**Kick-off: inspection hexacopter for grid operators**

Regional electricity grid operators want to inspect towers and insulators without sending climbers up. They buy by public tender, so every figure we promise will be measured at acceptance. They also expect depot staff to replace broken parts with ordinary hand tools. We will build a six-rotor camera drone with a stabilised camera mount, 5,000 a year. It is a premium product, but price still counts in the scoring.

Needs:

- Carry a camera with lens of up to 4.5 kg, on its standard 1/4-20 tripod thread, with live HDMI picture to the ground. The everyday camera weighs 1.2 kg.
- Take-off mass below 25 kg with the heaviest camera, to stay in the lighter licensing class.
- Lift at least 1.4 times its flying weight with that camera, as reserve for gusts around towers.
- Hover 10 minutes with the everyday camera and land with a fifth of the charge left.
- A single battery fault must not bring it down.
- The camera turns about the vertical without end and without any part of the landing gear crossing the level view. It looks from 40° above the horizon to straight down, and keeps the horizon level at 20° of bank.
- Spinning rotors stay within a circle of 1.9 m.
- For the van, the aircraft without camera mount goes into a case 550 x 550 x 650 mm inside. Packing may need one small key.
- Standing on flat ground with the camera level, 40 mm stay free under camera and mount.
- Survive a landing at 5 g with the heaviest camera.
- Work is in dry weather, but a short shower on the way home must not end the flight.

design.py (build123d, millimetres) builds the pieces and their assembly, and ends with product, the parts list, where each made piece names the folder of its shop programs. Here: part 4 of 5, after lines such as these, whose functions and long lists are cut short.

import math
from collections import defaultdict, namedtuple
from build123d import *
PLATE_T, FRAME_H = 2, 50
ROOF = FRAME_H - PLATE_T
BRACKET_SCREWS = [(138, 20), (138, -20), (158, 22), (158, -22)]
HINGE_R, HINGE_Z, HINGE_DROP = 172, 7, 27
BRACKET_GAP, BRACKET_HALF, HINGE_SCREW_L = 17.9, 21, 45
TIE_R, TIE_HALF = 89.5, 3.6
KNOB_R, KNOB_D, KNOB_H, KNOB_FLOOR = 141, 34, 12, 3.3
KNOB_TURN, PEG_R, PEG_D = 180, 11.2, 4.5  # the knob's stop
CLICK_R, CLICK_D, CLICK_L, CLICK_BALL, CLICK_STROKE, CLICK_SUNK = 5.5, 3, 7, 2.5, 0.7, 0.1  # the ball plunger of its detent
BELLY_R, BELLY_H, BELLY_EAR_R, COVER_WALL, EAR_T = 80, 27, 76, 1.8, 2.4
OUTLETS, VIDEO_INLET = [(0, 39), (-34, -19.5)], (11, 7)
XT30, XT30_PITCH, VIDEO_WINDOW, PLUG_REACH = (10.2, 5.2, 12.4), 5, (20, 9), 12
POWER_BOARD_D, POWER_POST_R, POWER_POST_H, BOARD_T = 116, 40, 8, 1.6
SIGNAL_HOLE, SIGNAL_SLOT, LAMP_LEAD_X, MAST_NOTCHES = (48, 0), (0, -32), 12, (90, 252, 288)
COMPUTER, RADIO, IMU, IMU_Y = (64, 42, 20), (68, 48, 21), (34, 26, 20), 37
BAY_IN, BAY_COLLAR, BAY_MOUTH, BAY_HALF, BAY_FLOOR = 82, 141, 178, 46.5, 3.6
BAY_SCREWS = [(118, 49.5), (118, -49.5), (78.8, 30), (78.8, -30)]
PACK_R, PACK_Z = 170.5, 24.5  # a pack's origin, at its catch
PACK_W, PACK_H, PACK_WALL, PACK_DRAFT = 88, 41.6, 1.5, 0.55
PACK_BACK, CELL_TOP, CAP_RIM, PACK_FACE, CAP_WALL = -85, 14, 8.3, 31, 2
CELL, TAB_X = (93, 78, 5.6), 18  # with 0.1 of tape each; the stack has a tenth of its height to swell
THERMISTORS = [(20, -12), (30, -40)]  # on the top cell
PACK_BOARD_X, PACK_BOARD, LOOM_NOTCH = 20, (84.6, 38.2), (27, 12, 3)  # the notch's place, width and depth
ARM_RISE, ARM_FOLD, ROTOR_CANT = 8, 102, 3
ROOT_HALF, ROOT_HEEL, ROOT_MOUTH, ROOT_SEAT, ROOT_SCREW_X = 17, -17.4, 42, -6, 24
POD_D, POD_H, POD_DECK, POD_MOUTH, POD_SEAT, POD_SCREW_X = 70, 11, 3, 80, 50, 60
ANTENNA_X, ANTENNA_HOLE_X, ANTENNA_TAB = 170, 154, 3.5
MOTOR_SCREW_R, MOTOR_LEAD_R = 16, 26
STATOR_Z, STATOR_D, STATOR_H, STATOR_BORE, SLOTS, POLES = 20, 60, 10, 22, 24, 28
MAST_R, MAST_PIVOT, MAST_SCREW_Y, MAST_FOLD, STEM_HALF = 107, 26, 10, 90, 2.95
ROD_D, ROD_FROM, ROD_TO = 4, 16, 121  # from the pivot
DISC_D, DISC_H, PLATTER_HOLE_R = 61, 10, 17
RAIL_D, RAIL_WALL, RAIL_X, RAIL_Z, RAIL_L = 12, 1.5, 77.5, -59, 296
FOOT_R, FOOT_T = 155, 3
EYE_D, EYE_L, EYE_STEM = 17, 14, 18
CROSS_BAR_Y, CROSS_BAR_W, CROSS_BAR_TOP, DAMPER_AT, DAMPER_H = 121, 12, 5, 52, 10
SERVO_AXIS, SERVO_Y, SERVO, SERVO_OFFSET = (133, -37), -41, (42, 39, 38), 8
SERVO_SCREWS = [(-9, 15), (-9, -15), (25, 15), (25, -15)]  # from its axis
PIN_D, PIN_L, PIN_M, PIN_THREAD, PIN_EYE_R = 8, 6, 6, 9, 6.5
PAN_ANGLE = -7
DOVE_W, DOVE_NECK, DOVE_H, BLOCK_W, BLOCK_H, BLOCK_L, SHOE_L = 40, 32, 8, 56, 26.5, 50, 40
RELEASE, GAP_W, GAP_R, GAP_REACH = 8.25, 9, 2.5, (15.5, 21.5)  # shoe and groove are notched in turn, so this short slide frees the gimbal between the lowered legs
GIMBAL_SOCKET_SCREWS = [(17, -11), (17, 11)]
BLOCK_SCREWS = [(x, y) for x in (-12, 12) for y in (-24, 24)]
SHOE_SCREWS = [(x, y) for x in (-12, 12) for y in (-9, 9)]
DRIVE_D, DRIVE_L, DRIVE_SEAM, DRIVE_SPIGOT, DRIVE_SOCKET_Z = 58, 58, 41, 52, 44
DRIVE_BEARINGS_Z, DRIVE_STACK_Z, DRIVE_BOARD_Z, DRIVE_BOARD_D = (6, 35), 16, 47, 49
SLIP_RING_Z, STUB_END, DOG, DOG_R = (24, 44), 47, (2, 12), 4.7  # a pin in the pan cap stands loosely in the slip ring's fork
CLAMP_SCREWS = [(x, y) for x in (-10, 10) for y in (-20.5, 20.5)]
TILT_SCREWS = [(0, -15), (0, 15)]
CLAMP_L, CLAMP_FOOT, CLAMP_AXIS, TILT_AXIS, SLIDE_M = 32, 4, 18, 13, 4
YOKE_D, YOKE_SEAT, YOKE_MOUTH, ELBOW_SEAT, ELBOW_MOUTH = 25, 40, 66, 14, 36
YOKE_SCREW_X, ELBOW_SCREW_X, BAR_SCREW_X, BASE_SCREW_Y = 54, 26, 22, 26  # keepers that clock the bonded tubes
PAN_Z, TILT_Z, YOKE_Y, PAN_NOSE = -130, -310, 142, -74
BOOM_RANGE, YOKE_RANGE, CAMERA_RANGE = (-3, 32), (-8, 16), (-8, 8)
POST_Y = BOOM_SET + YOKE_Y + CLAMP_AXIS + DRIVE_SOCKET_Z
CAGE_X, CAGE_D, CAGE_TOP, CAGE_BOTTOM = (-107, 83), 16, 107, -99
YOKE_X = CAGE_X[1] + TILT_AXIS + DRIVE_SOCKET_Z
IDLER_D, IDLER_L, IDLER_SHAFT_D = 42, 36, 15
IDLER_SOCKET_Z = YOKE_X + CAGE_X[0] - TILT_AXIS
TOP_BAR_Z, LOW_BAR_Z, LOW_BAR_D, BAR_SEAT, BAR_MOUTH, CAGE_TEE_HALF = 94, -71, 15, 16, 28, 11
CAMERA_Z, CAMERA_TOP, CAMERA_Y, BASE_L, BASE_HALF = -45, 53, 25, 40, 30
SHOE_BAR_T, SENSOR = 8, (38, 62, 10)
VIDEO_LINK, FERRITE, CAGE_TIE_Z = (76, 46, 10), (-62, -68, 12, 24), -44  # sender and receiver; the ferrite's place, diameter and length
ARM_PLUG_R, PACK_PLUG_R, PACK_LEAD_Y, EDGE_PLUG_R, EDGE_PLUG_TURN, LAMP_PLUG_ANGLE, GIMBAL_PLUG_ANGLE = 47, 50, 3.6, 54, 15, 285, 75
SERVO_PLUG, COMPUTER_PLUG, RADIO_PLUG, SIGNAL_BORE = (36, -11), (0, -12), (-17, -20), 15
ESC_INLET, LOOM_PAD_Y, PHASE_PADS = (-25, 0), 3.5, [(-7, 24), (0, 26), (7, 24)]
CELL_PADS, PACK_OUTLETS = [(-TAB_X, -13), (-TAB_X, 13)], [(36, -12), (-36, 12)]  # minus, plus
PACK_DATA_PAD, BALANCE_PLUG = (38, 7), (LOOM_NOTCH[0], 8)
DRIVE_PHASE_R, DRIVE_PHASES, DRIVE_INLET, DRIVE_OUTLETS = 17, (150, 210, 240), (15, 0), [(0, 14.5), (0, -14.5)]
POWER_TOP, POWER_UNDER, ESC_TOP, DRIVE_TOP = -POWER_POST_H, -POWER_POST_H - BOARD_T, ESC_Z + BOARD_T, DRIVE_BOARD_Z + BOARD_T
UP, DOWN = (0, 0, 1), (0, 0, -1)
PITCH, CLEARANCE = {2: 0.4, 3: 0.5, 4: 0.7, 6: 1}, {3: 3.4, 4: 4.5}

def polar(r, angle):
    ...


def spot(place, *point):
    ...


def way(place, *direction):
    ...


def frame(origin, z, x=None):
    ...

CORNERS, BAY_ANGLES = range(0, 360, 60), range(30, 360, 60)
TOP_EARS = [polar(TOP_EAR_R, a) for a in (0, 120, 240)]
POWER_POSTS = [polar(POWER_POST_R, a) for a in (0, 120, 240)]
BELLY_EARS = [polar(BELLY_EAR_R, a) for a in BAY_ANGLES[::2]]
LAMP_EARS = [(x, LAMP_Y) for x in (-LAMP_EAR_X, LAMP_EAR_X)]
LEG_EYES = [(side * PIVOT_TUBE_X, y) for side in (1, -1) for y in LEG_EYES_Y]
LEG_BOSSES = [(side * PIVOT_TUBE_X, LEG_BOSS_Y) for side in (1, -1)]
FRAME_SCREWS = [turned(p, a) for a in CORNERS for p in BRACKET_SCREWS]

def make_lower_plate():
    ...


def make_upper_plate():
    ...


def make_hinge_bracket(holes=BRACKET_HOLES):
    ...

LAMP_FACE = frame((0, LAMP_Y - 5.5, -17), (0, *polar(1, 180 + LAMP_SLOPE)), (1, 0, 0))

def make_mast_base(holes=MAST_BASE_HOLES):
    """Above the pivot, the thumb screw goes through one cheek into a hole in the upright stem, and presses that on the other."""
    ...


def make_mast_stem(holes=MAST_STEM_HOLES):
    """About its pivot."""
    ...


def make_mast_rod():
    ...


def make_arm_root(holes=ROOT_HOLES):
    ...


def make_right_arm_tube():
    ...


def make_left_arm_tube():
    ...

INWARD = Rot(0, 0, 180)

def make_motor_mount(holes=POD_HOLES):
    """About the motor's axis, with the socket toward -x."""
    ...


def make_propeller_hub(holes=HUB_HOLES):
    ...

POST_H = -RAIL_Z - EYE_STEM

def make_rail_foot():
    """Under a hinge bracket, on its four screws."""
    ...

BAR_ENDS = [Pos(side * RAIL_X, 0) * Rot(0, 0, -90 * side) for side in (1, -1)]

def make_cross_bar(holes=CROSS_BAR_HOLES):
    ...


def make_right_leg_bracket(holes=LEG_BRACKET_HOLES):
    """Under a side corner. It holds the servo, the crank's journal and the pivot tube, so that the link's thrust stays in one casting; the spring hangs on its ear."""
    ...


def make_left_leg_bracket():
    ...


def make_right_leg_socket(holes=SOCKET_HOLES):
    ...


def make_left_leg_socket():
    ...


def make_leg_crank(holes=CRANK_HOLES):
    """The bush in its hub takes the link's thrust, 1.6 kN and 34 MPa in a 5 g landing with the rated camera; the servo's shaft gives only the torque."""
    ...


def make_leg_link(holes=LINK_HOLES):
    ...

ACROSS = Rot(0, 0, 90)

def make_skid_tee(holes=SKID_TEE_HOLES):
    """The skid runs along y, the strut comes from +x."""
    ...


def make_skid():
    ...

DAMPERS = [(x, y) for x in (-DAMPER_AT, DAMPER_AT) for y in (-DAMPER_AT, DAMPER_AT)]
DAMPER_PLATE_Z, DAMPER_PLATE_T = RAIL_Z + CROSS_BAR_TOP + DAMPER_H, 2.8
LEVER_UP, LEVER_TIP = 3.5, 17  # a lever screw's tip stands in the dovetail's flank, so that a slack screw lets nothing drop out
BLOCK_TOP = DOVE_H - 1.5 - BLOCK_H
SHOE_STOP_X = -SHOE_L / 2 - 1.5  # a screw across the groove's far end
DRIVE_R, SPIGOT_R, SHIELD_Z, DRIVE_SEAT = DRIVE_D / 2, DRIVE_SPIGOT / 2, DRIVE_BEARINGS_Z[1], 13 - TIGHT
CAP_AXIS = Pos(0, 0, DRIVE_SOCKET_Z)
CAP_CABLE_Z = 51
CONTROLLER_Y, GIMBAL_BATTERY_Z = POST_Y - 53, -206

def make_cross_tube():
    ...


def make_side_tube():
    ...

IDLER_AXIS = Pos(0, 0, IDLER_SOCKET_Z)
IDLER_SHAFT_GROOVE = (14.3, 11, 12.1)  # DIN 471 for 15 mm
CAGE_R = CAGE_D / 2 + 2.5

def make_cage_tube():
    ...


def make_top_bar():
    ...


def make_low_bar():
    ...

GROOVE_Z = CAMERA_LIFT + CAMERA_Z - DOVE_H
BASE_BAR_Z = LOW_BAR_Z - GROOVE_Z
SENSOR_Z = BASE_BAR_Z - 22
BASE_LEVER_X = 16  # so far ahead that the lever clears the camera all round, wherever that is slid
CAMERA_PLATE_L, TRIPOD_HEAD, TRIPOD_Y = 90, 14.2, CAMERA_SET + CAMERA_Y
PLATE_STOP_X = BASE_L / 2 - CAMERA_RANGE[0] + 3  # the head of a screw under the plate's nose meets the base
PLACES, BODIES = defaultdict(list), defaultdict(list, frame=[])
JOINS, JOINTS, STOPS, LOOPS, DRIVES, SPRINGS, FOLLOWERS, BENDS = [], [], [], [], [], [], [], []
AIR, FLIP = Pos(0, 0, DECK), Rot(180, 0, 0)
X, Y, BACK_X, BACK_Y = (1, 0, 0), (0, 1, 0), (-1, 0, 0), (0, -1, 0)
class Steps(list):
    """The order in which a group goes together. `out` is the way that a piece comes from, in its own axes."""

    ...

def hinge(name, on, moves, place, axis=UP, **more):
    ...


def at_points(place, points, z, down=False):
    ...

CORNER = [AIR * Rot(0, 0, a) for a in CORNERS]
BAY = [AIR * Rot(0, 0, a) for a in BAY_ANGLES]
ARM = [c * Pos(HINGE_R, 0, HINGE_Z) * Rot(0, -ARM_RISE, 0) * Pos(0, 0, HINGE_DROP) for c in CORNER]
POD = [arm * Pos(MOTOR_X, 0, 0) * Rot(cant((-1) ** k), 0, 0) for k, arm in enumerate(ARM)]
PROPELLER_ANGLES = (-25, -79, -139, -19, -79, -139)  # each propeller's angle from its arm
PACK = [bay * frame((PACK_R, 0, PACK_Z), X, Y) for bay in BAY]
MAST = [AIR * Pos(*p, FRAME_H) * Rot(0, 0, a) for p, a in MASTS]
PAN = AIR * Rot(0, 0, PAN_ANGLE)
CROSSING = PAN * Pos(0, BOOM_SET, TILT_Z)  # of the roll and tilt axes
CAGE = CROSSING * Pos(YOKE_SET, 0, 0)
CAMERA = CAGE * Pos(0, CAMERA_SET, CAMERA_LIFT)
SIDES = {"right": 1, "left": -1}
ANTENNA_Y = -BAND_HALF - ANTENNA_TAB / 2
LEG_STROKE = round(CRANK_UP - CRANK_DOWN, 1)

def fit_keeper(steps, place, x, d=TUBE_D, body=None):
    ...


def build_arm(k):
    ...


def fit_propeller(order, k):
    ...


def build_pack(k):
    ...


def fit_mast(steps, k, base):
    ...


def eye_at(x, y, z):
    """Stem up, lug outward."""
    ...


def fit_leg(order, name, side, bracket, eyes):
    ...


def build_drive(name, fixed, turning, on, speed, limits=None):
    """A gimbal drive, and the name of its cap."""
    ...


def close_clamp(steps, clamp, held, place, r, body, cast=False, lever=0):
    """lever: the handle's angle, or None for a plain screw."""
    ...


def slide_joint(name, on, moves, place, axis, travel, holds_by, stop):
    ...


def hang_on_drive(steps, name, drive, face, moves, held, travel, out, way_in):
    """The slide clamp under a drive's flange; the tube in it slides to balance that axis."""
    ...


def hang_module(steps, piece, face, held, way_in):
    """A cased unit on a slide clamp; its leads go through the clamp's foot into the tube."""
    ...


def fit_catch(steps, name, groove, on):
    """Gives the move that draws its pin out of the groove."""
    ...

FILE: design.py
def build_cage_side(steps, side, face, socket, socket_at):
    """One upright of the cage on its flange, and the yoke's arm on that side."""
    clamp = steps.put("Tilt clamp", face * Pos(0, 0, -TILT_AXIS), DOWN, 15, "tilt")
    steps.several("Countersunk screw M3x8", at_points(face, TILT_SCREWS, -CLAMP_FOOT, True), travel=40, body="tilt")
    upright = steps.put("Cage tube", CAGE * frame((CAGE_X[side > 0], 0, CAGE_BOTTOM), Y, UP), X, 140, "tilt")
    close_clamp(steps, clamp, upright, face * Pos(0, 0, -TILT_AXIS), CAGE_R, "tilt", lever=180 * (side < 0))
    arm = steps.put("Side tube", CAGE * frame((side * YOKE_X, YOKE_SEAT, 0), UP, Y), X, 35, "yoke", (socket, "glue"))
    fit_keeper(steps, socket_at, YOKE_SCREW_X, YOKE_D, "yoke")
    corner = CAGE * Pos(side * YOKE_X, YOKE_Y, 0)
    elbow = steps.put("Elbow", corner * frame((0, 0, 0), UP, BACK_X if side > 0 else BACK_Y), BACK_Y if side > 0 else BACK_X, 30, "yoke", (arm, "glue"))
    fit_keeper(steps, corner * Rot(0, 0, -90), ELBOW_SCREW_X, YOKE_D, "yoke")
    return upright, elbow


def tee_at(side, z):
    return CAGE * frame((CAGE_X[side > 0], 0, z), Y, (-side, 0, 0))


def build_top_bar():
    steps = Steps("tilt")
    bar = steps.put("Top bar", CAGE * Pos(CAGE_X[0] + BAR_SEAT, 0, TOP_BAR_Z))
    eye_place = CAGE * frame((0, 0, TOP_BAR_Z), Y, BACK_X)
    eye = steps.put("Tube eye", eye_place, BACK_X, 90)
    close_clamp(steps, eye, bar, eye_place, EYE_D / 2, "tilt", lever=90)
    shoe_bar = CAGE * Pos(0, 0, TOP_BAR_Z - EYE_STEM - SHOE_BAR_T) * ACROSS
    steps.put("Shoe bar", shoe_bar, DOWN, 10)
    steps.put("Button screw M3x12", shoe_bar * FLIP, travel=14)
    return steps, [steps.put("Upper tee", tee_at(side, TOP_BAR_Z), BACK_X, 20, join=(bar, "glue")) for side in (-1, 1)]


def build_low_bar():
    steps, tees = Steps("tilt"), []
    bar = steps.put("Low bar", CAGE * Pos(CAGE_X[0] + BAR_SEAT, 0, LOW_BAR_Z))
    base = steps.put("Camera base", CAMERA_BASE, Y, 110, join=(bar, "glue"))
    steps.put("Screw M3x16", CAMERA_BASE * frame((-BASE_L / 2, BASE_SCREW_Y, BASE_BAR_Z), BACK_X))
    steps.put("Camera sensor", CAMERA_BASE * Pos(0, 0, SENSOR_Z), X, 45, join=(base, "glue"))  # foam tape
    steps.put("Video sender", CAMERA_BASE * Pos(0, 0, -3.5) * FLIP, BACK_X, 70, join=(base, "glue"))
    pulled = fit_catch(steps, "camera catch", CAMERA_BASE, "tilt")
    for side in (-1, 1):
        tees.append(steps.put("Lower tee", tee_at(side, LOW_BAR_Z), BACK_X, 20, join=(bar, "glue")))
        fit_keeper(steps, tee_at(side, LOW_BAR_Z), BAR_SCREW_X, LOW_BAR_D)
    return steps, tees, pulled


TILT_FACE = CAGE * Pos(CAGE_X[1] + TILT_AXIS, 0, 0)
IDLER_FACE = CAGE * Pos(CAGE_X[0] - TILT_AXIS, 0, 0)
TILT_DRIVE, IDLER = TILT_FACE * frame((0, 0, 0), X, Y), IDLER_FACE * frame((0, 0, 0), BACK_X, Y)
ROLL_DRIVE = CROSSING * frame((0, YOKE_Y + CLAMP_AXIS, 0), Y, UP)
PAN_DRIVE = AIR * Pos(0, 0, PAN_Z)
GROOVE = AIR * Pos(0, 0, DAMPER_PLATE_Z + BLOCK_TOP) * FLIP
CAMERA_BASE = CAGE * Pos(0, 0, GROOVE_Z) * Rot(0, 0, -90)
CONTROLLER = PAN * frame((0, CONTROLLER_Y, PAN_Z), UP, Y)
GIMBAL_BATTERY = PAN * frame((0, POST_Y + CLAMP_AXIS, GIMBAL_BATTERY_Z), Y, DOWN)
DOVETAIL_LEVER = frame((0, LEVER_TIP + 12, LEVER_UP), Y, X)


def build_gimbal():
    steps = Steps("yoke")
    idler_turning = IDLER_FACE * frame((0, 0, 0), BACK_X, DOWN)
    idler = steps.put("Idler housing", IDLER)
    inner = steps.bearing(6802, IDLER * Pos(0, 0, DRIVE_BEARINGS_Z[0]), DOWN, idler, "tilt", "yoke", 15, "glue")
    stub = steps.put("Idler shaft", idler_turning, DOWN, 20, "tilt", (inner, "press"))
    steps.put("Circlip 15", idler_turning * Pos(0, 0, IDLER_SHAFT_GROOVE[1]), UP, 30, "tilt", (stub, "snap"))
    steps.put("Idler cap", IDLER, travel=10, join=(idler, "press"))
    left, elbow = build_cage_side(steps, -1, idler_turning, idler, IDLER * IDLER_AXIS)
    cross = steps.put("Cross tube", CAGE * frame((ELBOW_SEAT - YOKE_X, YOKE_Y, 0), Y, X), X, 30, join=(elbow, "glue"))
    fit_keeper(steps, CAGE * Pos(-YOKE_X, YOKE_Y, 0), ELBOW_SCREW_X, YOKE_D)

    roll_turning = CROSSING * frame((0, YOKE_Y + CLAMP_AXIS, 0), Y, X)
    roll, roll_cap = build_drive("roll", ROLL_DRIVE, roll_turning, "boom", 30, [-25, 25])
    hang_on_drive(steps, "roll", roll, roll_turning, "yoke", cross, YOKE_RANGE, X, 150)

    tilt_turning = TILT_FACE * frame((0, 0, 0), X, UP)
    tilt, tilt_cap = build_drive("tilt", TILT_DRIVE, tilt_turning, "yoke", 100, [-45, 135])
    right, elbow = build_cage_side(tilt, 1, tilt_turning, tilt_cap, TILT_DRIVE * CAP_AXIS)
    steps.group("tilt side", tilt, way(CAGE, *X), 40)
    JOINS.append([elbow, cross, "glue"])
    fit_keeper(steps, CAGE * Pos(YOKE_X, YOKE_Y, 0) * INWARD, ELBOW_SCREW_X, YOKE_D)

    # Both bars go on while the yoke's glue is wet, so that the cage holds the tilt drive and the idler in line.
    (low, lower_tees, pulled), (top, upper_tees) = build_low_bar(), build_top_bar()
    for name, bar, tees, z, end in (("low bar", low, lower_tees, LOW_BAR_Z, CAGE_BOTTOM), ("top bar", top, upper_tees, TOP_BAR_Z, CAGE_TOP)):
        steps.group(name, bar, UP if z > 0 else DOWN, 45)
        for side, tee, upright in zip((-1, 1), tees, (left, right)):
            close_clamp(steps, tee, upright, tee_at(side, z) * ACROSS, CAGE_R, "tilt", True, 180 * (side * z < 0))
            steps.put("Cage plug", CAGE * frame((CAGE_X[side > 0], 0, end), (0, 0, z)), travel=12, body="tilt", join=(upright, "press"))

    for x, upright, turn in zip(CAGE_X, (left, right), (90, 0)):
        steps.append({"put": [tie := steps.copy("Cage tie", CAGE * Pos(x, 0, CAGE_TIE_Z) * Rot(0, 0, turn), "tilt")], "in_place": "tied"})
        JOINS.append([tie, upright, "tie"])

    steps.body, level = "boom", PAN_Z - CLAMP_AXIS
    post = steps.put("Post tube", PAN * frame((0, POST_Y, level - ELBOW_SEAT), Y, DOWN), BACK_X, 35, join=(roll_cap, "glue"))
    fit_keeper(steps, ROLL_DRIVE * CAP_AXIS, YOKE_SCREW_X, YOKE_D)
    dock = hang_module(steps, "Battery dock", GIMBAL_BATTERY, post, 80)
    knee = PAN * frame((0, POST_Y, level), X, BACK_Y)
    elbow = steps.put("Elbow", knee, BACK_Y, 30, join=(post, "glue"))
    fit_keeper(steps, knee * ACROSS, ELBOW_SCREW_X, YOKE_D)
    boom = steps.put("Pan tube", PAN * frame((0, PAN_NOSE, level), UP, Y), BACK_X, 30, join=(elbow, "glue"))
    fit_keeper(steps, knee, ELBOW_SCREW_X, YOKE_D)
    hang_module(steps, "Gimbal controller", CONTROLLER, boom, 190)
    steps.put("Gimbal battery", GIMBAL_BATTERY, BACK_X, 70, join=(dock, "snap"))

    pan_turning = PAN * frame((0, 0, PAN_Z), UP, Y)
    pan, _ = build_drive("pan", PAN_DRIVE, pan_turning, "frame", 200)
    pan.put("Dovetail shoe", GROOVE, DOWN, 15)
    pan.several("Countersunk screw M3x12", at_points(GROOVE, SHOE_SCREWS, 0, True))
    hang_on_drive(steps, "pan", pan, pan_turning, "boom", boom, BOOM_RANGE, BACK_X, 95)
    steps.put("Nose cap", PAN * frame((0, PAN_NOSE, level), BACK_Y), travel=30, join=(boom, "press"))

    camera = Steps("camera")
    body = camera.put("Camera body", CAMERA)
    lens, _ = camera.unit([("Camera lens", "camera"), ("Front glass", "camera")], CAMERA * frame((0, -2, 0), BACK_Y), travel=15)
    JOINS.append([lens, body, "snap"])  # a bayonet with its catch
    plate = camera.put("Camera plate", CAMERA_BASE, DOWN, 15)
    camera.put("Tripod screw", CAGE * Pos(0, TRIPOD_Y, GROOVE_Z + 0.5) * FLIP)
    camera.put("Button screw M3x5", CAMERA_BASE * Pos(PLATE_STOP_X, 0, 0) * FLIP)
    steps.group("camera", camera, way(CAGE, *BACK_Y), 120, aside=pulled)
    lever = steps.put("Lever screw", CAMERA_BASE * Pos(BASE_LEVER_X, 0, 0) * DOVETAIL_LEVER, travel=14, body="tilt")
    steps.put("Thumb screw M4x16", CAMERA * Pos(0, CAMERA_Y, CAMERA_TOP + 16), travel=20, body="tilt")
    slide_joint("tilt balance", "tilt", "camera", CAMERA_BASE * Pos(0, 0, LEVER_UP), BACK_X, CAMERA_RANGE, [lever, plate], [plate, lever])
    return steps


def build_damper():
    """Two cross bars, four buffers, and the plate that floats on them."""
    steps, plate_at = Steps(), AIR * Pos(0, 0, DAMPER_PLATE_Z)
    steps.put("Dovetail block", GROOVE)
    steps.put("Screw M3x16", GROOVE * frame((SHOE_STOP_X, BLOCK_W / 2, LEVER_UP), Y), travel=18)
    pulled = fit_catch(steps, "gimbal catch", GROOVE, "frame")
    steps.put("Gimbal socket", GROOVE, X, 20)
    steps.several("Countersunk screw M3x8", at_points(GROOVE, GIMBAL_SOCKET_SCREWS, 0))
    steps.put("Damper plate", plate_at, travel=10)
    steps.several("Screw M3x10", at_points(plate_at, BLOCK_SCREWS, DAMPER_PLATE_T))
    bars = []
    for y in (-DAMPER_AT, DAMPER_AT):
        beam = Steps()
        bars.append((beam.put("Cross bar", AIR * Pos(0, y, RAIL_Z)), y))
        for x in (-DAMPER_AT, DAMPER_AT):
            foot = AIR * Pos(x, y, RAIL_Z + CROSS_BAR_TOP)
            parts = [beam.copy("Buffer end", foot), beam.copy("Buffer rubber", foot), beam.copy("Buffer end", foot * Pos(0, 0, DAMPER_H) * FLIP)]
            beam.append({"put": parts, "from": UP, "travel": 15})
        steps.group(f"damper bar {len(bars)}", beam, DOWN, 30)
    steps.several("Lock nut M4", at_points(plate_at, DAMPERS, DAMPER_PLATE_T))
    return steps, bars, pulled


ORDER = Steps()
lower_plate = ORDER.put("Lower plate", AIR)
ORDER.several("Broaching nut", at_points(AIR, LAMP_EARS + BELLY_EARS, PLATE_T), join=(lower_plate, "press"))
leg_eyes = ORDER.several("Tube eye", [eye_at(x, y, -EYE_STEM) for x, y in LEG_EYES], Y)
leg_brackets = [ORDER.put(f"{name.capitalize()} leg bracket", AIR, DOWN) for name in SIDES]
ORDER.several("Button screw M3x8", at_points(AIR, LEG_EYES + LEG_BOSSES, PLATE_T))
hinge_brackets = ORDER.several("Hinge bracket", CORNER)
rail_eyes, fold_stops = [], dict(zip((0, 3), leg_brackets))
for k, corner in enumerate(CORNER):
    if k % 3:
        foot, place = Steps(), eye_at(*polar(FOOT_R, CORNERS[k]), RAIL_Z)
        fold_stops[k] = foot.put("Rail foot", corner)
        rail_eyes.append((foot.put("Tube eye", place, Y, 10), place))
        foot.put("Screw M3x8", corner * Pos(FOOT_R, 0, 3 - POST_H), travel=50)
        ORDER.group(f"rail foot {k + 1}", foot, DOWN, 15)
    ORDER.several("Button screw M3x10", at_points(corner, BRACKET_SCREWS, -FOOT_T, True))

ORDER.several("Board standoff", at_points(AIR, POWER_POSTS, 0, True))
ORDER.several("Button screw M3x5", at_points(AIR, POWER_POSTS, PLATE_T))
power = Steps()
power_board = power.put("Power board", AIR * Pos(0, 0, POWER_UNDER))
outlets = power.several("Outlet socket", at_points(AIR, OUTLETS, POWER_UNDER, True), join=(power_board, "solder"))
ORDER.group("power board", power, DOWN, 40)
ORDER.several("Button screw M3x5", at_points(AIR, POWER_POSTS, POWER_UNDER, True))
lamp_bracket = ORDER.put("Lamp bracket", AIR, DOWN, 20)
ORDER.several("Button screw M3x6", at_points(AIR, LAMP_EARS, -EAR_T, True))
ORDER.put("Status lamp", AIR * LAMP_FACE, join=(lamp_bracket, "glue"))  # lamp, radio, computer and inertial units stick on foam tape

arm_roots = []
for k, corner in enumerate(CORNER):
    steps, root = build_arm(k)
    arm_roots.append(root)
    ORDER.group(f"arm {k + 1}", steps, way(corner, *X), 50)
    ORDER.put("Hinge screw", corner * frame((HINGE_R, -HINGE_SCREW_L / 2, HINGE_Z), Y), travel=58)
    ORDER.put("Lock nut M4", corner * frame((HINGE_R, -HINGE_SCREW_L / 2, HINGE_Z), BACK_Y), travel=12)
    ORDER.append({"put": [tie := ORDER.copy("Cable tie", corner * Pos(TIE_R, 0, 0))], "in_place": "tied"})
    JOINS.append([tie, lower_plate, "tie"])

bays = []
for bay in BAY:
    bays.append(ORDER.put("Battery bay", bay, travel=70))
    ORDER.several("Tapping screw 2.9x9.5", at_points(bay, BAY_SCREWS, 0, True))
    ORDER.put("Bay socket", bay)
ORDER.put("Radio", AIR * Pos(0, 0, PLATE_T), travel=60, join=(lower_plate, "glue"))

deck = Steps()
upper_plate = deck.put("Upper plate", AIR * Pos(0, 0, ROOF))
deck.several("Broaching nut", at_points(AIR, TOP_EARS, ROOF, True), join=(upper_plate, "press"))
mast_bases = deck.several("Mast base", MAST)
for place in MAST:
    deck.several("Button screw M3x6", at_points(place, [(0, -MAST_SCREW_Y), (0, MAST_SCREW_Y)], -PLATE_T, True))
ORDER.group("upper deck", deck, UP, 30)
ORDER.several("Button screw M3x8", at_points(AIR, FRAME_SCREWS, FRAME_H))
ORDER.put("Flight computer", AIR * Pos(0, 0, FRAME_H), join=(upper_plate, "glue"))
ORDER.several("Inertial unit", at_points(AIR, [(0, -IMU_Y), (0, IMU_Y)], FRAME_H), join=(upper_plate, "glue"))
ORDER.put("Top cover", AIR * Pos(0, 0, FRAME_H), travel=60)
ORDER.several("Button screw M3x6", at_points(AIR, TOP_EARS, FRAME_H + EAR_T))

knobs = []
for k, corner in enumerate(CORNER):
    place, lock = corner * Pos(KNOB_R, 0, FRAME_H), f"lock {k + 1}"
    click, seat = f"click {k + 1}", place * Pos(0, CLICK_R, -CLICK_SUNK)
    plunger, ball = ORDER.unit([("Plunger body", "frame"), ("Plunger ball", click)], seat, travel=12)
    JOINS.append([plunger, hinge_brackets[k], "press"])
    slide_joint(click, "frame", click, seat, DOWN, [0, CLICK_STROKE], [plunger, ball], [ball, plunger])
    knobs.append(ORDER.put("Lock knob", place, body=lock))
    wave = ORDER.put("Wave spring 5", place * Pos(0, 0, KNOB_FLOOR - 0.1))
    ORDER.put("Shoulder screw 5x6", place * Pos(0, 0, -PLATE_T))
    hinge(lock, "frame", lock, place, range=[0, KNOB_TURN], holds_by=[wave, knobs[-1]])
    STOPS.extend({"joint": lock, "at": end, "between": [knobs[-1], upper_plate]} for end in (0, KNOB_TURN))
    FOLLOWERS.append({"joint": click, "between": [ball, knobs[-1]], "toward": -1})

for k, base in enumerate(mast_bases):
    fit_mast(ORDER, k, base)

for (name, side), bracket, eyes in zip(SIDES.items(), leg_brackets, (leg_eyes[:3], leg_eyes[3:])):
    fit_leg(ORDER, name, side, bracket, eyes)

# Arms, packs, servos, lamp, radio and computer are all plugged into the power board from below, and only then is it covered.
belly, video_at = Steps(), AIR * Pos(*VIDEO_INLET, 1.5 - BELLY_H)
video_inlet = belly.put("Video socket", video_at, DOWN, 20, join=(belly.put("Bottom cover", AIR), "snap"))
ORDER.group("belly", belly, DOWN, 70)
ORDER.several("Button screw M3x6", at_points(AIR, BELLY_EARS, -EAR_T, True))
ORDER.put("Outlet plug", AIR * Pos(*OUTLETS[0], POWER_UNDER) * FLIP, join=(outlets[0], "press"))
ORDER.put("Video plug", video_at, DOWN, join=(video_inlet, "press"))

damper, cross_bars, pulled = build_damper()
cross_bars += [(ORDER.put("Cross bar", AIR * Pos(0, y, RAIL_Z), DOWN), y) for y in (-CROSS_BAR_Y, CROSS_BAR_Y)]
ORDER.group("damping mount", damper, DOWN, 70)
for side, end in zip((1, -1), BAR_ENDS):
    rail = ORDER.put("Rail", AIR * frame((side * RAIL_X, -RAIL_L / 2, RAIL_Z), UP, Y), X, 320)
    for bar, y in cross_bars:
        close_clamp(ORDER, bar, rail, AIR * Pos(0, y, RAIL_Z) * end, EYE_D / 2, "frame", True, None)
    for eye, place in rail_eyes:
        if place.position.X * side > 0:
            close_clamp(ORDER, eye, rail, place, EYE_D / 2, "frame", lever=None)
    for tip in (1, -1):
        ORDER.put("Rail cap", AIR * frame((side * RAIL_X, tip * RAIL_L / 2, RAIL_Z), (0, tip, 0)), travel=12, join=(rail, "press"))

VIDEO_RECEIVER, LEAD_GAP = AIR * Pos(0, -(CROSS_BAR_Y + DAMPER_AT) / 2, RAIL_Z + CROSS_BAR_TOP) * ACROSS, -BELLY_H - 3
ORDER.append({"put": [video_receiver := ORDER.copy("Video receiver", VIDEO_RECEIVER)], "path": [[0, 0, 1], [0, -150, 0]]})
JOINS.extend([video_receiver, bar, "glue"] for bar, y in cross_bars if y < 0)  # foam tape
ORDER.put("Ferrite", AIR * frame((*FERRITE[:2], LEAD_GAP), BACK_Y), travel=30)

ORDER.extend([{"group": "gimbal", "steps": build_gimbal()}, {"put": ["@gimbal"], "path": [[RELEASE, 0, 0], [0, 0, -15], [0, -500, 0]], "aside": pulled}])
ORDER.put("Lever screw", GROOVE * DOVETAIL_LEVER, travel=14)
gimbal_lead = ORDER.copy("Gimbal plug", GROOVE)
ORDER.append({"put": [gimbal_lead], "path": [[24, 0, 0], [0, 0, -40], [200, 0, 0]]})
JOINS.append([gimbal_lead, "Gimbal socket-1", "snap"])

for k in range(6):
    fit_propeller(ORDER, k)
    pack, case = build_pack(k)
    ORDER.group(f"battery {k + 1}", pack, way(BAY[k], *X), 110)
    JOINS.append([case, bays[k], "snap"])

for k, corner in enumerate(CORNER):  # an arm folds once it is unlocked and its blades lie along it
    body, spin = f"arm {k + 1}", 1 if k % 2 else -1
    after = {f"lock {k + 1}": KNOB_TURN, f"rotor {k + 1}": spin * (90 - PROPELLER_ANGLES[k]), f"blade {k + 1}a": 92, f"blade {k + 1}b": -92}
    if k % 3 == 0:
        side = "left" if k else "right"
        after.update({f"{side} crank": LEG_STROKE, f"{side} strut": 450})
    after["pan"] = (CORNERS[k] - PAN_ANGLE - 305) % 360
    hinge(body, "frame", body, corner * Pos(HINGE_R, 0, HINGE_Z), Y, range=[0, ARM_FOLD], after=after, holds_by=[knobs[k], arm_roots[k]], lifted=True)
    STOPS.extend([{"joint": body, "at": 0, "between": [arm_roots[k], hinge_brackets[k]]}, {"joint": body, "at": ARM_FOLD, "between": [arm_roots[k], fold_stops[k]]}])


CABLES = []
BLACK, RED, GREY = "black rubber", "red rubber", "dark grey rubber"
TAB_Y = [PACK_WALL - PACK_H / 2 + CELL[2] * (n + 0.5) for n in range(6)]
SENSE_PADS = [(TAB_X * (-1) ** n, TAB_Y[n] + CELL[2] / 2) for n in range(5)]


def lead(d, finish, *stretches, radius=0):
    """A cable through corners, which it rounds. Each stretch is a body, a frame and the corners in that frame."""
    corners = [(body, (place * Pos(*p)).position) for body, place, *points in stretches for p in points]
    runs = [b - a for (_, a), (_, b) in zip(corners, corners[1:])]
    wants = [0, *(max(radius, 3.2 * d) * math.tan(math.radians(a.get_angle(b) / 2)) for a, b in zip(runs, runs[1:])), 0]
    through = [(*corners[0], runs[0])]
    for k, (body, at) in enumerate(corners[1:-1], 1):
        reach = max(0.3, wants[k] * min(1, *(0.97 * runs[n].length / (wants[n] + wants[n + 1] + 0.01) for n in (k - 1, k))))
        through += [(body, at + run.normalized() * side * reach, run) for side, run in ((-1, runs[k - 1]), (1, runs[k]))]
    through.append((*corners[-1], runs[-1]))
    CABLES.append({"d": d, "finish": finish, "through": [[body, [round(v, 2) for v in at], [round(v, 4) for v in run.normalized()]] for body, at, run in through]})


def slack(start, radius, step, corners):
    """Loose turns along an arm's tube, which draw out as the arm folds."""
    return [(start + n * step, *polar(radius, 90 + 60 * n)) for n in range(corners)]


def wire_arm(k):
    body, corner, arm, pod = f"arm {k + 1}", CORNER[k], ARM[k], POD[k]
    lead(5.5, BLACK, ("frame", corner, (ARM_PLUG_R, 0, POWER_TOP + 2.8), (102, 0, POWER_TOP + 2.8), (126, 0, 24)),
         (body, arm, (ROOT_HEEL + 8, 0, -3), (25, 0, 0), (140, 0, 0), *slack(170, 9.6, 10, 17)), (body, pod, (-POD_SEAT - 1, 0, 0), (-36, 0, 0), (*ESC_INLET, ESC_TOP + 2.6)))
    for n, (x, y) in enumerate(PHASE_PADS):
        start = ((n - 1) * 1.7, MOTOR_LEAD_R)
        lead(1.6, BLACK, (body, pod, (*start, STATOR_Z - 2.6), (*start, 6), (x, y, -2), (x, y, ESC_TOP)))
    if k % 3 == 0:
        tail = -ANTENNA_Y if k else ANTENNA_Y
        lead(1.8, BLACK, ("frame", corner, (34, 8 if k else -8, 18), (100, 0, 30), (122, 5, 22)),
             (body, arm, (ROOT_HEEL + 8, 5, -2), *slack(45, 7.5, 5, 16), (ANTENNA_HOLE_X, 0, -6), (ANTENNA_HOLE_X, 0, -22), (ANTENNA_HOLE_X, tail, -36), (ANTENNA_X - 9, tail, -36)))


def pack_data_angle(k):
    """Where a bay's data lead is plugged in: beside its XT60, on the side away from the other pack of its string."""
    return BAY_ANGLES[k] - EDGE_PLUG_TURN * (-1) ** k


def round_the_edge(angle, r):
    """Into a side-entry socket under the power board's rim."""
    return (*polar(r, angle), POWER_UNDER - 2), (*polar(EDGE_PLUG_R, angle), POWER_UNDER - 1)


def wire_pack(k):
    pack, tab_z, back, top = PACK[k], CELL_TOP + 2, PACK_BACK + 3.6, PACK_BOARD_X + BOARD_T
    for finish, y in ((RED, PACK_LEAD_Y), (BLACK, -PACK_LEAD_Y)):
        lead(3, finish, ("frame", BAY[k], (BAY_IN - 7, y, PACK_Z), (PACK_PLUG_R, y, PACK_Z), (PACK_PLUG_R, y, POWER_TOP)))
    rim = POWER_BOARD_D / 2 + 4
    lead(1.2, GREY, ("frame", BAY[k], (BAY_IN - 7, 0, PACK_Z - 4), (rim, 0, PACK_Z - 4), (rim, 0, -3)), ("frame", AIR, *round_the_edge(pack_data_angle(k), rim + 4)))
    x, y = PACK_DATA_PAD
    lead(1, GREY, ("frame", pack, (x, y, top), (x, y, tab_z + 1.5), (CELL[1] / 2 + 1.3, y, tab_z - 2), (CELL[1] / 2 + 1.3, 4, -40), (CELL[1] / 2 + 1.3, 4, back), (15, 4, back)))
    edge = PACK_BOARD[1] / 2 - 1

    def to_plug(way_):
        """Up through the board's notch, and into the balance plug."""
        x = BALANCE_PLUG[0] + 1.25 * (way_ - 4)
        return (x, edge, top + 2.6), (x, BALANCE_PLUG[1] + 4, top + 2.6)

    for n, (x, y) in enumerate(SENSE_PADS):  # straps from cell to cell, each with its sense wire
        lead(1.5, "nickel", ("frame", pack, (x, TAB_Y[n], tab_z), (x, TAB_Y[n + 1], tab_z)))
        rise = to_plug(n)
        lead(0.8, GREY, ("frame", pack, (x, y, tab_z + 0.8), (x + 2, y, tab_z + 1.6), (rise[0][0], y, tab_z + 1.6), (rise[0][0], edge, tab_z + 1.6), *rise))
    for n, (x, z) in enumerate(THERMISTORS):  # a twin lead each
        rise, y = to_plug(5.5 + 2 * n), TAB_Y[-1] + CELL[2] / 2 + 1.2
        lead(0.8, BLACK, ("frame", pack, (x, y - 0.4, CELL_TOP + z + 5), (rise[0][0], edge, CELL_TOP - 2), *rise))
    for finish, tab_y, pad, (x, y) in zip((BLACK, RED), TAB_Y[::5], CELL_PADS, PACK_OUTLETS):
        lead(2, finish, ("frame", pack, (pad[0], tab_y, tab_z + 0.5), (*pad, PACK_BOARD_X), (*pad, top + 0.5)))
        beside = math.copysign(CELL[1] / 2 + 1.3, x)  # a flat braid
        lead(1.2, finish, ("frame", pack, (x, y, top + 0.5), (x, y, tab_z + 2), (beside, y, tab_z - 2), (beside, 0, -40), (beside, 0, back), (math.copysign(15, x), 0, back)))


def wire_avionics():
    high, (hole_x, _), (_, slot_y), half = FRAME_H + 10, SIGNAL_HOLE, SIGNAL_SLOT, COMPUTER[0] / 2
    below = POWER_UNDER - 10.5  # under the top-entry plugs
    lead(3, BLACK, ("frame", AIR, (half, -5, high), (hole_x, -5, high), (hole_x, -5, 35), (3, slot_y, 35), (3, slot_y, below), (*COMPUTER_PLUG, below), (*COMPUTER_PLUG, POWER_UNDER)))
    lead(3, GREY, ("frame", AIR, (half, 6, high), (hole_x, 6, high), (hole_x, 6, 12), (RADIO[0] / 2, 6, 12)))
    lead(2, RED, ("frame", AIR, (-4, -RADIO[1] / 2, 12), (-4, slot_y, 12), (-4, slot_y, below), (*RADIO_PLUG, below), (*RADIO_PLUG, POWER_UNDER)))
    x, y = VIDEO_INLET  # long enough to lower the bottom cover
    lead(2.4, BLACK, ("frame", AIR, (x - VIDEO_WINDOW[0] / 2, y, below + 3), (-27, y + 6, below), (-27, -12, below - 0.5), (-26, slot_y, below), (-0.6, slot_y - 2, below), (-0.6, slot_y - 2, 17), (-0.6, -RADIO[1] / 2, 17)))
    lead(2, BLACK, ("frame", AIR, spot(LAMP_FACE, 0, 0, 0), (0, LAMP_FACE.position.Y, -4), (0, -105, -4), (LAMP_LEAD_X, -85, -4), (LAMP_LEAD_X, -69, -4), *round_the_edge(LAMP_PLUG_ANGLE, 62)))
    inner = SERVO_AXIS[0] + SERVO_OFFSET - SERVO[0] / 2
    to_servo = [(inner, -64, -26), (inner - 10, -64, -26), (inner - 10, -64, -5), (85, -50, -5), (85, -5.2, -5), (73, -5.2, -5), (60, -9, below + 1), (*SERVO_PLUG, below + 1), (*SERVO_PLUG, POWER_UNDER)]
    for side in (1, -1):
        lead(2.5, BLACK, ("frame", AIR, (-IMU[0] / 2, side * IMU_Y, high), (-44, side * IMU_Y, high), (-44, side * 12, high), (-half, side * 12, high)))
        for finish, shift in (("brown rubber", -1.1), (RED, 0), ("orange rubber", 1.1)):  # minus, plus and pulse
            lead(1.1, finish, ("frame", AIR, *((side * (x + 0.5 * shift), y + shift, z + shift * (z == -5)) for x, y, z in to_servo)))
    for k, (mast, notch, side) in enumerate(zip(MAST, MAST_NOTCHES, (1, 1, -1))):
        top, (x, y), low, edge = MAST_PIVOT + ROD_TO + 2, polar(PLATTER_HOLE_R, 144 * side), FRAME_H + 2.5, COMPUTER[1] / 2
        end = [(25, 52, low), (25, edge, low)] if k == 0 else [(-25 * side, -48, low), (-25 * side, -edge, low)]
        lead(2.5, BLACK, (f"mast {k + 1}", mast, (x, y, top), (x, y, top - 10), (-3, 2.2 * side, top - 28), (-3, 2.2 * side, 72)),
             ("frame", mast, (-22, 6 * side, 52), (-26, 6 * side, 34), (-12, 6 * side, 18)), ("frame", AIR, (*polar(84, notch), low), (*polar(58, notch), low), *end))

def wire_gimbal():
    gap, level, sensor, end = LEAD_GAP, PAN_Z - CLAMP_AXIS, GROOVE_Z + SENSOR_Z + 5, BLOCK_L / 2
    (x, y), side, mid = OUTLETS[0], VIDEO_LINK[1] / 2, VIDEO_LINK[2] / 2
    for finish, lane in ((RED, 1), (BLACK, -1)):  # these stay with the aircraft
        lead(1.3, finish, ("frame", AIR, (x - PLUG_REACH, y + lane, gap), (-end + 5, y + lane, gap), (-end - 17, 5 + lane, gap)), ("frame", GROOVE, (-end - 17, -5 - lane, -8), (end - 16, -5 - lane, -8)))
        lead(1.1, finish, ("frame", AIR, (x - PLUG_REACH, y + lane, gap + 1.3), (-34 - lane, y + lane, gap + 2.2), (-34 - lane, -72, gap + 2.2)), ("frame", VIDEO_RECEIVER, (14, 34 + lane, mid), (14 + lane, side, mid)))
    lead(2.5, BLACK, ("frame", AIR, *round_the_edge(GIMBAL_PLUG_ANGLE, 63)[::-1]), ("frame", CORNER[1], (72, 5.2, -5), (84, 5.5, -5), (92, 16, -12), (92, 22, gap)),
         ("frame", AIR, (-end - 22, 62, gap), (-end - 22, 14, gap)), ("frame", GROOVE, (-end - 22, 0, -8), (end - 16, 0, -8)))
    (x, y), (bead_x, bead_y, _, bead) = VIDEO_INLET, FERRITE
    lead(4, BLACK, ("frame", AIR, (x - PLUG_REACH, y, gap), (-18, y, gap - 1.2), (bead_x, -30, gap - 1.2), (bead_x, bead_y + 6, gap), (bead_x, bead_y - bead - 18, gap)),
         ("frame", VIDEO_RECEIVER, (-22, 40, mid), (-22, side, mid)))
    for n, (finish, lane) in enumerate(((RED, 2.1), (BLACK, 0.7), (GREY, -0.7), (GREY, -2.1))):  # the slip ring's tail, with slack to lift the cap; its contacts are loaded into the plug once it is through that
        x, y = polar(1, 45 + 90 * n)
        lead(1.3, finish, ("frame", GROOVE, (end + 16, lane, -8), (end + 22, lane, -8), (end + 22, lane, DOVE_H - 1.2), (7, lane, DOVE_H - 1.2)), ("frame", PAN_DRIVE, (x, y, DRIVE_L + 1.2), (x, y, STUB_END)))
    for finish, x in ((RED, 1.2), (BLACK, 0), (GREY, -1.2)):  # the other ways turn off under the cap, to the plugs on the board
        lead(1.1, finish, ("frame", PAN_DRIVE, (x, 1.9, STUB_END), (x, 2.4, CAP_CABLE_Z + 0.5), (2 * x, 8, CAP_CABLE_Z), (2 * x, DRIVE_OUTLETS[0][1] - 3, DRIVE_TOP + 1)))
    lead(2.6, BLACK, ("pan", PAN, (0, 0, PAN_Z + 24), (0, 0, level - 4)),
         ("boom", PAN, (0, 40, level + 6), (0, 62, level - 6), (0, CONTROLLER_Y - 1.5, level - 2), (0, CONTROLLER_Y - 1.5, PAN_Z)))

    def down_the_post(x, ahead=0):
        return (x, CONTROLLER_Y + ahead, PAN_Z), (x, CONTROLLER_Y + ahead, level), (x, POST_Y, level), (x, POST_Y, GIMBAL_BATTERY_Z)

    into_cap = [(YOKE_SEAT + 14, 0, CAP_CABLE_Z), (SPIGOT_R + 1, 0, CAP_CABLE_Z), (*DRIVE_INLET, DRIVE_TOP + 1)]
    for finish, x in ((RED, -2.1), (BLACK, 2.1)):
        lead(1.6, finish, ("boom", PAN, *down_the_post(x), (x, POST_Y + CLAMP_AXIS, GIMBAL_BATTERY_Z)))
    lead(2.6, BLACK, ("boom", PAN, *down_the_post(0, 1.5)), ("boom", ROLL_DRIVE, *into_cap))
    # From the idler's grommet to the tie on the upright hang 230 mm of free lead; tilted 135 degrees, the way under the side tube takes 160.
    (left, right), behind = CAGE_X, CAGE_D / 2 + 2
    lane = left - behind - 3  # between the upright and the side tube
    under_cage = [("yoke", IDLER, (0, 0, IDLER_SOCKET_Z), (0, 0, IDLER_L + 16)), ("yoke", CAGE, (-YOKE_X - 36, 4, -34), (-YOKE_X - 26, 14, -62), (-YOKE_X - 6, 34, -72), (lane, 64, -52), (lane, 46, -22)),
                  ("tilt", CAGE, (lane, 0, CAGE_TIE_Z - 10), (left - behind, 0, CAGE_TIE_Z - 3), (left - behind, 0, CAGE_TIE_Z + 12), (left - behind, behind + 3, CAGE_TIE_Z + 16),
                   (left + 21, behind + 8, CAGE_TIE_Z + 14), (left + 24, 24, LOW_BAR_Z), (-50, 34, sensor), (-20, 34, sensor), (-20, SENSOR[0] / 2, sensor))]
    for side, onward in ((1, [("yoke", TILT_DRIVE, *into_cap)]), (-1, under_cage)):
        lead(2.6, BLACK, ("boom", ROLL_DRIVE, (0, side * DRIVE_OUTLETS[0][1], DRIVE_TOP + 1), (0, side * 1.5, DRIVE_TOP + 4), (0, side * 1.5, 30)),
             ("roll", CROSSING, (side * 1.4, YOKE_Y - 3, 0)), ("yoke", CAGE, (side * YOKE_X, YOKE_Y, 0)), *onward, radius=9)
    # The camera's leads turn with the cage, and stay within 113 mm of the tilt axis; the yoke's clamp begins at 119, so the loop is tied up short
    loop, sender, tail = CAGE_BOTTOM + 0.5, GROOVE_Z - 3.5 - mid, VIDEO_LINK[0] / 2
    lead(4, BLACK, ("camera", CAMERA, (55, 30, -8), (right - 4, 30, -8)),
         ("tilt", CAGE, (right, behind + 2, -24), (right, behind, CAGE_TIE_Z + 4), (right, behind, CAGE_TIE_Z - 6), (right - 2, 30, loop), (20, 47, loop), (-48, 47, loop), (-56, 66, sender - 8), (-8, 70, sender), (-8, tail, sender)), radius=30)
    lead(2, BLACK, ("camera", CAMERA, (55, 38, -30), (64, 38, -30)), ("tilt", CAGE, (62, 40, LOW_BAR_Z), (22, 36, sensor), (22, SENSOR[0] / 2, sensor)))
    lead(2, RED, ("tilt", CAGE, (10, SENSOR[0] / 2, sensor), (10, tail + 12, sensor), (10, tail + 12, sender), (10, tail, sender)))
    for body, place in (("frame", PAN_DRIVE), ("boom", ROLL_DRIVE), ("yoke", TILT_DRIVE)):
        for a in DRIVE_PHASES:
            lead(1, BLACK, (body, place * Rot(0, 0, a), (19.2, 0, DRIVE_STACK_Z + 16.5), (DRIVE_PHASE_R, 0, SHIELD_Z + 1), (DRIVE_PHASE_R, 0, DRIVE_BOARD_Z)))


for k in range(6):
    wire_arm(k)
    wire_pack(k)
wire_avionics()
wire_gimbal()


# ---------------------------------------------------------------- pieces
def made(material, finish, *names, folder=None):
    return {name: {"folder": folder or name.lower().replace(" ", "_"), "material": material, "finish": finish} for name in names}


def standard(name, finish="blackened steel"):
    return {"bought": name, "finish": finish}


def unit(name, material, finish, grams, **more):
    return {"bought": name, "material": material, "finish": finish, "grams": grams, **more}


def thread(male, d, z0, z1, at=(0, 0), pitch=None):
    return {"male": male, "d": d, "pitch": pitch or PITCH[d], "from": [*at, z0], "to": [*at, z1]}


OUTRUNNER = "frameless brushless outrunner motor 60 x 10, 24 slots, 28 poles, 130 KV, 50 V, 25 A"
TORQUE_MOTOR = "frameless torque motor 50 x 14, bore 26, 0.42 N m, wound for 14.4 V, 4 ohm and 0.25 N m/A"
FLANGED_BEARING = "flanged ball bearing F6802ZZ 15 x 24 x 5"
PLUNGER = "smooth ball plunger 3 x 7, stroke 0.7 mm, 2 to 4.5 N"
CATCH = "spring latch on a flange, bevelled pin 4 mm, stroke 4 mm, 8 N"
PIECES = {
    **made("phenolic laminate", "#1d1e21 plastic", "Lower plate", "Upper plate", "Right arm tube", "Left arm tube", "Mast rod", "Skid",
           "Cross tube", "Side tube", "Cage tube", "Top bar", "Low bar"),
    **made("aluminium A380", "#1a1b1d paint", "Hinge bracket", "Arm root", "Motor mount", "Propeller hub", "Mast base", "Mast stem", "Rail foot", "Cross bar",
           "Right leg bracket", "Left leg bracket", "Right leg socket", "Left leg socket", "Leg crank", "Leg link", "Skid tee", "Damper plate", "Socket cap", "Elbow",
           "Idler housing", "Upper tee", "Lower tee"),
    **made("aluminium 6061-T6", "#232428 anodised", "Motor base", "Motor bell", "Drive housing", "Drive shaft", "Rotor hub", "End shield", "Pan cap", "Idler shaft"),
    **made("aluminium 6063-T6", "#232428 anodised", "Tube eye", "Dovetail block", "Dovetail shoe", "Slide clamp", "Tilt clamp", "Camera base", "Camera plate",
           "Shoe bar"),
    **made("aluminium 5052-H32", "#232428 anodised", "Hub plate"),
    **made("PA6-GF30", "#202124 plastic", "Battery bay", "Pod cover", "Tube band", "Left blade", "Right blade", "Mast platter"),
    **made("PC-ABS V0", "#34373c plastic", "Top cover", "Bottom cover", "Lamp bracket", "Battery case", "Battery cap"),
    **made("rubber EPDM", "black rubber", "Rail cap", "Skid cushion", "Nose cap", "Cage plug", "Idler cap"),
    **made("FR4", "green plastic", "Power board", "Battery board", "Speed controller", "Drive board"),
    **made("FR4", "#1d1e21 plastic", "Strut"),  # glass-fibre epoxy tube
    **made("PA6-GF30", "#d0261c plastic", "Lock knob"),
    **made("PC", "white plastic", "Pod lens"),
    **made("silicone", "light grey plastic", "Battery keypad"),
    **made("mild steel S235", "blackened steel", "Rotor ring"),
    **made("stainless steel 420", "stainless steel", "Motor shaft"),
    **made("aluminium 7075-T6", "#232428 anodised", "Pivot tube", "Rail", "Pan tube", "Post tube", "Roll cap"),
    **made("acetal (POM)", "black plastic", "Leg spacer"),
    **made("stainless steel 304", "stainless steel", "Leg spring"),
    **made("stainless steel 303", "stainless steel", "Key bush", "Blade pin"),
    **made("aluminium A380", "#b3221b paint", "Red motor mount", folder="motor_mount"),
    **made("PA6-GF30", "#b3221b plastic", "Red pod cover", folder="pod_cover"),
    "Screw M3x8": standard("ISO4762 M3x8"),
    "Screw M3x10": standard("ISO4762 M3x10"),
    "Screw M3x12": standard("ISO4762 M3x12"),
    "Screw M3x16": standard("ISO4762 M3x16"),
    "Screw M3x20": standard("ISO4762 M3x20"),
    "Screw M2x6": standard("ISO4762 M2x6"),
    "Screw M4x16": standard("ISO4762 M4x16"),
    "Button screw M3x5": standard("ISO7380 M3x5"),
    "Button screw M3x6": standard("ISO7380 M3x6"),
    "Button screw M3x8": standard("ISO7380 M3x8"),
    "Button screw M3x10": standard("ISO7380 M3x10"),
    "Button screw M3x12": standard("ISO7380 M3x12"),
    "Button screw M4x6": standard("ISO7380 M4x6"),
    "Countersunk screw M3x8": standard("ISO10642 M3x8"),
    "Countersunk screw M3x12": standard("ISO10642 M3x12"),
    "Tapping screw 2.9x9.5": standard("TAPPING 2.9x9.5"),
    "Lock nut M3": standard("ISO10511 M3"),
    "Lock nut M4": standard("ISO10511 M4"),
    "Bearing 688 inner": standard("BEARING 688", "steel"),
    "Bearing 688 outer": standard("BEARING 688", "steel"),
    "Bearing 6802 inner": unit(FLANGED_BEARING, "bearing steel", "steel", 2.4),
    "Bearing 6802 outer": unit(FLANGED_BEARING, "bearing steel", "steel", 5.4),
    "Bearing 6803 inner": standard("BEARING 6803", "steel"),
    "Bearing 6803 outer": standard("BEARING 6803", "steel"),
    "Dowel 8x14": standard("ISO2338 8x14", "steel"),
    "Dowel 2x12": standard("ISO2338 2x12", "steel"),
    "Thrust washer": unit("thrust washer 6.2 x 16 x 0.8, plastic", "bearing plastic", "white plastic", 0.2),
    "Wave spring 5": unit("wave spring washer 5.3 x 10, strip 0.2, free height 1.2, 40 N/mm", "stainless spring steel", "stainless steel", 0.1, flexible=True),
    "Broaching nut": unit("broaching nut M3 for laminate, hole 4.2", "steel", "zinc steel", 0.3, threads=[thread(False, 3, -1.5, 1.5)]),
    "Cable tie": unit("cable tie 2.5 x 100", "nylon", "black plastic", 0.15, flexible=True),
    "Lead bush": unit("nylon snap bush for an 8 mm hole, bore 6.4", "nylon", "black plastic", 0.2),
    "Loom bush": unit("slit rubber cable bush 13 x 6 x 8", "rubber", "black rubber", 1),
    "Shoulder screw 5x6": unit("shoulder screw 5 x 6, M4, 12.9", "alloy steel 12.9", "blackened steel", 3.4, threads=[thread(True, 4, 0, -8)]),
    "Link screw": unit("shoulder screw 8 x 6, M6, 12.9", "alloy steel 12.9", "blackened steel", 9.8, threads=[thread(True, PIN_M, 0, -PIN_THREAD)]),
    "Hinge screw": unit("shoulder screw 5 x 45, M4, 12.9", "alloy steel 12.9", "blackened steel", 9.4, threads=[thread(True, 4, 0, -8)]),
    "Thumb screw M3x10": unit("knurled thumb screw M3 x 10, with collar, head 12 x 7.5", "steel", "blackened steel", 3.7, threads=[thread(True, 3, 0, -10)]),
    "Thumb screw M4x16": unit("knurled thumb screw M4 x 16, with collar, head 16 x 9.5", "steel", "blackened steel", 9, threads=[thread(True, 4, 0, -16)]),
    "Lever screw": unit("adjustable clamping lever screw M3 x 12, lever 19 mm, hexagon socket", "steel and aluminium", "#5c1a1a paint", 2.4, threads=[thread(True, 3, 0, -12)]),
    "Long lever screw": unit("adjustable clamping lever screw M4 x 14, collar 10 mm, lever 30 mm, hexagon socket", "steel and aluminium", "#5c1a1a paint", 9, threads=[thread(True, 4, 0, -14)]),
    "Plunger body": unit(PLUNGER, "stainless steel", "stainless steel", 0.2),
    "Plunger ball": unit(PLUNGER, "stainless steel", "stainless steel", 0.06),
    "Catch body": unit(CATCH, "aluminium and spring steel", "#232428 anodised", 1.8),
    "Catch pin": unit(CATCH, "stainless steel", "stainless steel", 3.4),
    "Tripod screw": unit("countersunk tripod screw 1/4-20 x 1/2", "stainless steel", "stainless steel", 4, threads=[thread(True, 6.35, -4, -12.7, pitch=1.27)]),
    "Board standoff": unit("hexagon brass pillar M3 x 8, tapped through", "brass", "brass", 1.3, threads=[thread(False, 3, 0, POWER_POST_H)]),
    "Cable bush": unit("plain bush 8 x 10 x 5, plastic", "bearing plastic", "dark grey plastic", 0.2),
    "Disc spring": unit("disc spring washer DIN 2093 C 12.5 x 6.2 x 0.35, free height 0.8, 130 N at 0.55", "spring steel", "blackened steel", 0.25, flexible=True),
    "Motor spacer": unit("bearing spacer sleeve 8.1 x 10.5 x 8, steel", "steel", "steel", 2.2),
    "Hinge bush": unit("flanged plain bush 5 x 7 x 5, flange 11, plastic", "bearing plastic", "dark grey plastic", 0.2),
    "Leg bush": unit("flanged plain bush 12 x 14 x 9, flange 20, plastic", "bearing plastic", "dark grey plastic", 0.8),
    "Crank bush": unit("flanged plain bush 8 x 10 x 6, flange 14, plastic, 80 MPa", "bearing plastic", "dark grey plastic", 0.35),
    "Circlip 8": unit("shaft circlip DIN 471 8 x 0.8, groove 7.6 x 0.9", "spring steel", "blackened steel", 0.2, flexible=True),
    "Circlip 15": unit("shaft circlip DIN 471 15 x 1, groove 14.3 x 1.1", "spring steel", "blackened steel", 0.7, flexible=True),
    "Circlip 17": unit("spiral retaining ring without lugs for a 17 mm shaft, 1 thick, groove 16.2 x 1.1", "spring steel", "blackened steel", 0.8, flexible=True),
    "Buffer end": unit("rubber buffer mount 10 x 10 M4, two studs 10 mm", "zinc steel", "zinc steel", 1.5, threads=[thread(True, 4, 0, -10)]),
    "Buffer rubber": unit("rubber buffer mount 10 x 10 M4, two studs 10 mm", "rubber, 55 shore a", "black rubber", 0.7),
    "Stator stack": unit(OUTRUNNER, "laminated silicon steel", "steel", 82),
    "Stator coils": unit(OUTRUNNER, "copper", "copper", 40),
    "Magnet set": unit(OUTRUNNER, "neodymium alloy", "nickel", 28),
    "Torque motor stack": unit(TORQUE_MOTOR, "laminated silicon steel", "steel", 69.3),
    "Torque motor windings": unit(TORQUE_MOTOR, "copper, potted", "copper", 43),
    "Torque motor rotor": unit(TORQUE_MOTOR, "steel ring with neodymium magnets", "nickel", 48.8),
    "Encoder magnet": unit("encoder ring magnet 25 x 17 x 4, magnetised across", "neodymium alloy", "nickel", 7.9),
    "Slip ring body": unit("capsule slip ring 12.5 mm, 12 ways, 24 V 2 A, with a torque fork", "plastic and gold contacts", "black plastic", 6),
    "Slip ring stub": unit("capsule slip ring 12.5 mm, 12 ways, 24 V 2 A, with a torque fork", "plastic and gold contacts", "black plastic", 1),
    "Servo case": unit("metal-geared servo 18 V 12 W, 300:1, 3 N m, with potentiometer", "aluminium and steel", "aluminium", 135,
                       threads=[thread(False, 3, 0, -7, p) for p in SERVO_SCREWS]),
    "Servo output": unit("metal-geared servo 18 V 12 W, 300:1, 3 N m, with potentiometer", "steel", "steel", 13),
    "Cell": unit("lithium polymer pouch cell 557893, 3.7 V, 4500 mAh, 20 C", "lithium polymer", "aluminium", 84),
    "Cell thermistor": unit("film thermistor, NTC 10k, with leads", "polyimide and ceramic", "#b5651d plastic", 0.1),
    "Battery plug": unit("blade battery plug, 4 power and 2 data ways, 60 V 60 A", "nylon and plated copper", "black plastic", 5),
    "Bay socket": unit("blade battery socket for a panel slot, 4 power and 2 data ways, 60 V 60 A, with leads to an XT60 and a data plug", "nylon and plated copper", "black plastic", 8),
    "Outlet socket": unit("XT30 socket for a board, 15 A", "nylon and plated brass", "#e3b505 plastic", 1),
    "Outlet plug": unit("XT30 plug, angled, 15 A", "nylon and plated brass", "black plastic", 1.5),
    "Video socket": unit("HDMI socket, type A, snap-in for a panel, with a thin lead of 0.3 m", "nylon and plated brass", "black plastic", 6),
    "Video plug": unit("HDMI plug, type A, angled", "nylon and plated brass", "black plastic", 5),
    "Ferrite": unit("clip-on ferrite bead 12 x 24 for a 4 mm cable", "ferrite and nylon", "black plastic", 8),
    "Video sender": unit("short-range 5 GHz HDMI link, sender, 7 to 20 V 3 W", "plastic and electronics", "#26272a plastic", 45),
    "Video receiver": unit("short-range 5 GHz HDMI link, receiver, 7 to 20 V 3 W", "plastic and electronics", "#26272a plastic", 45),
    "Cage tie": unit("cable tie 2.5 x 100, weatherproof", "nylon", "black plastic", 0.2, flexible=True),
    "Gimbal socket": unit("latching panel socket, 6 ways, 24 V 3 A", "nylon and plated brass", "black plastic", 5, threads=[thread(False, 3, -3, -9, p) for p in GIMBAL_SOCKET_SCREWS]),
    "Gimbal plug": unit("latching plug, 6 ways, 24 V 3 A", "nylon and plated brass", "black plastic", 4),
    "Flight computer": unit("flight computer with inertial unit, barometer, power unit and six battery data inputs, 10 to 52 V 5 W", "aluminium and electronics", "dark grey paint", 110),
    "Inertial unit": unit("damped inertial measuring unit, CAN, 5 V", "aluminium and electronics", "dark grey paint", 40),
    "Radio": unit("2.4 GHz control and video radio with an HDMI input, 10 to 26 V 8 W", "aluminium and electronics", "dark grey paint", 70),
    "Antenna": unit("2.4 GHz blade antenna", "plastic and copper", "black plastic", 10),
    "Satellite receiver": unit("satellite receiver with compass 61 mm, CAN, 5 V", "plastic and electronics", "#26272a plastic", 38),
    "Status lamp": unit("LED status lamp module, CAN, 5 V", "plastic and electronics", "white plastic", 12),
    "Gimbal controller": unit("three-axis gimbal controller with receiver, 14.4 V 3 W", "aluminium and electronics", "#26272a paint", 50,
                              threads=[thread(False, 3, 0, 6, p) for p in CLAMP_SCREWS]),
    "Gimbal battery": unit("slide-on battery pack 14.4 V 1580 mAh, 8 A, in a hard case, with protection, thermistor and switch", "plastic and lithium cells", "#26272a plastic", 170),
    "Battery dock": unit("dock for a slide-on battery pack, with rails, latch and keyed contacts, 10 A", "nylon and plated copper", "#26272a plastic", 26,
                         threads=[thread(False, 3, 0, 6, p) for p in CLAMP_SCREWS]),
    "Camera sensor": unit("inertial sensor module, CAN, 9 to 18 V, with a camera remote port and an accessory outlet", "plastic and electronics", "#26272a plastic", 22),
    "Camera body": unit("mirrorless camera with its own battery, HDMI output and remote port", "magnesium and electronics", "#17181a plastic", 700,
                        threads=[thread(False, 6.35, CAMERA_Z, CAMERA_Z + 7, (0, CAMERA_Y), 1.27)]),
    "Camera lens": unit("zoom lens 24-70 mm", "metal and glass", "#17181a plastic", 480),
    "Front glass": unit("zoom lens 24-70 mm", "glass", "#2c2438 plastic", 30),
}


def copies(name, piece):
    return [place * piece for place in PLACES[name]]


if __name__ == "__main__":
    assembly = Compound(children=[
        *copies("Lower plate", make_lower_plate()),  # Lower plate
        *copies("Upper plate", make_upper_plate()),  # Upper plate
        *copies("Right arm tube", make_right_arm_tube()),  # Right arm tube
        *copies("Left arm tube", make_left_arm_tube()),  # Left arm tube
        *copies("Mast rod", make_mast_rod()),  # Mast rod
        *copies("Skid", make_skid()),  # Skid
        *copies("Cross tube", make_cross_tube()),  # Cross tube
        *copies("Side tube", make_side_tube()),  # Side tube
        *copies("Cage tube", make_cage_tube()),  # Cage tube
        *copies("Top bar", make_top_bar()),  # Top bar
        *copies("Low bar", make_low_bar()),  # Low bar
        *copies("Hinge bracket", make_hinge_bracket()),  # Hinge bracket
        *copies("Arm root", make_arm_root()),  # Arm root
        *copies("Motor mount", make_motor_mount()),  # Motor mount
        *copies("Propeller hub", make_propeller_hub()),  # Propeller hub
        *copies("Mast base", make_mast_base()),  # Mast base
        *copies("Mast stem", make_mast_stem()),  # Mast stem
        *copies("Rail foot", make_rail_foot()),  # Rail foot
        *copies("Cross bar", make_cross_bar()),  # Cross bar
        *copies("Right leg bracket", make_right_leg_bracket()),  # Right leg bracket
        *copies("Left leg bracket", make_left_leg_bracket()),  # Left leg bracket
        *copies("Right leg socket", make_right_leg_socket()),  # Right leg socket
        *copies("Left leg socket", make_left_leg_socket()),  # Left leg socket
        *copies("Leg crank", make_leg_crank()),  # Leg crank
        *copies("Leg link", make_leg_link()),  # Leg link
        *copies("Skid tee", make_skid_tee()),  # Skid tee
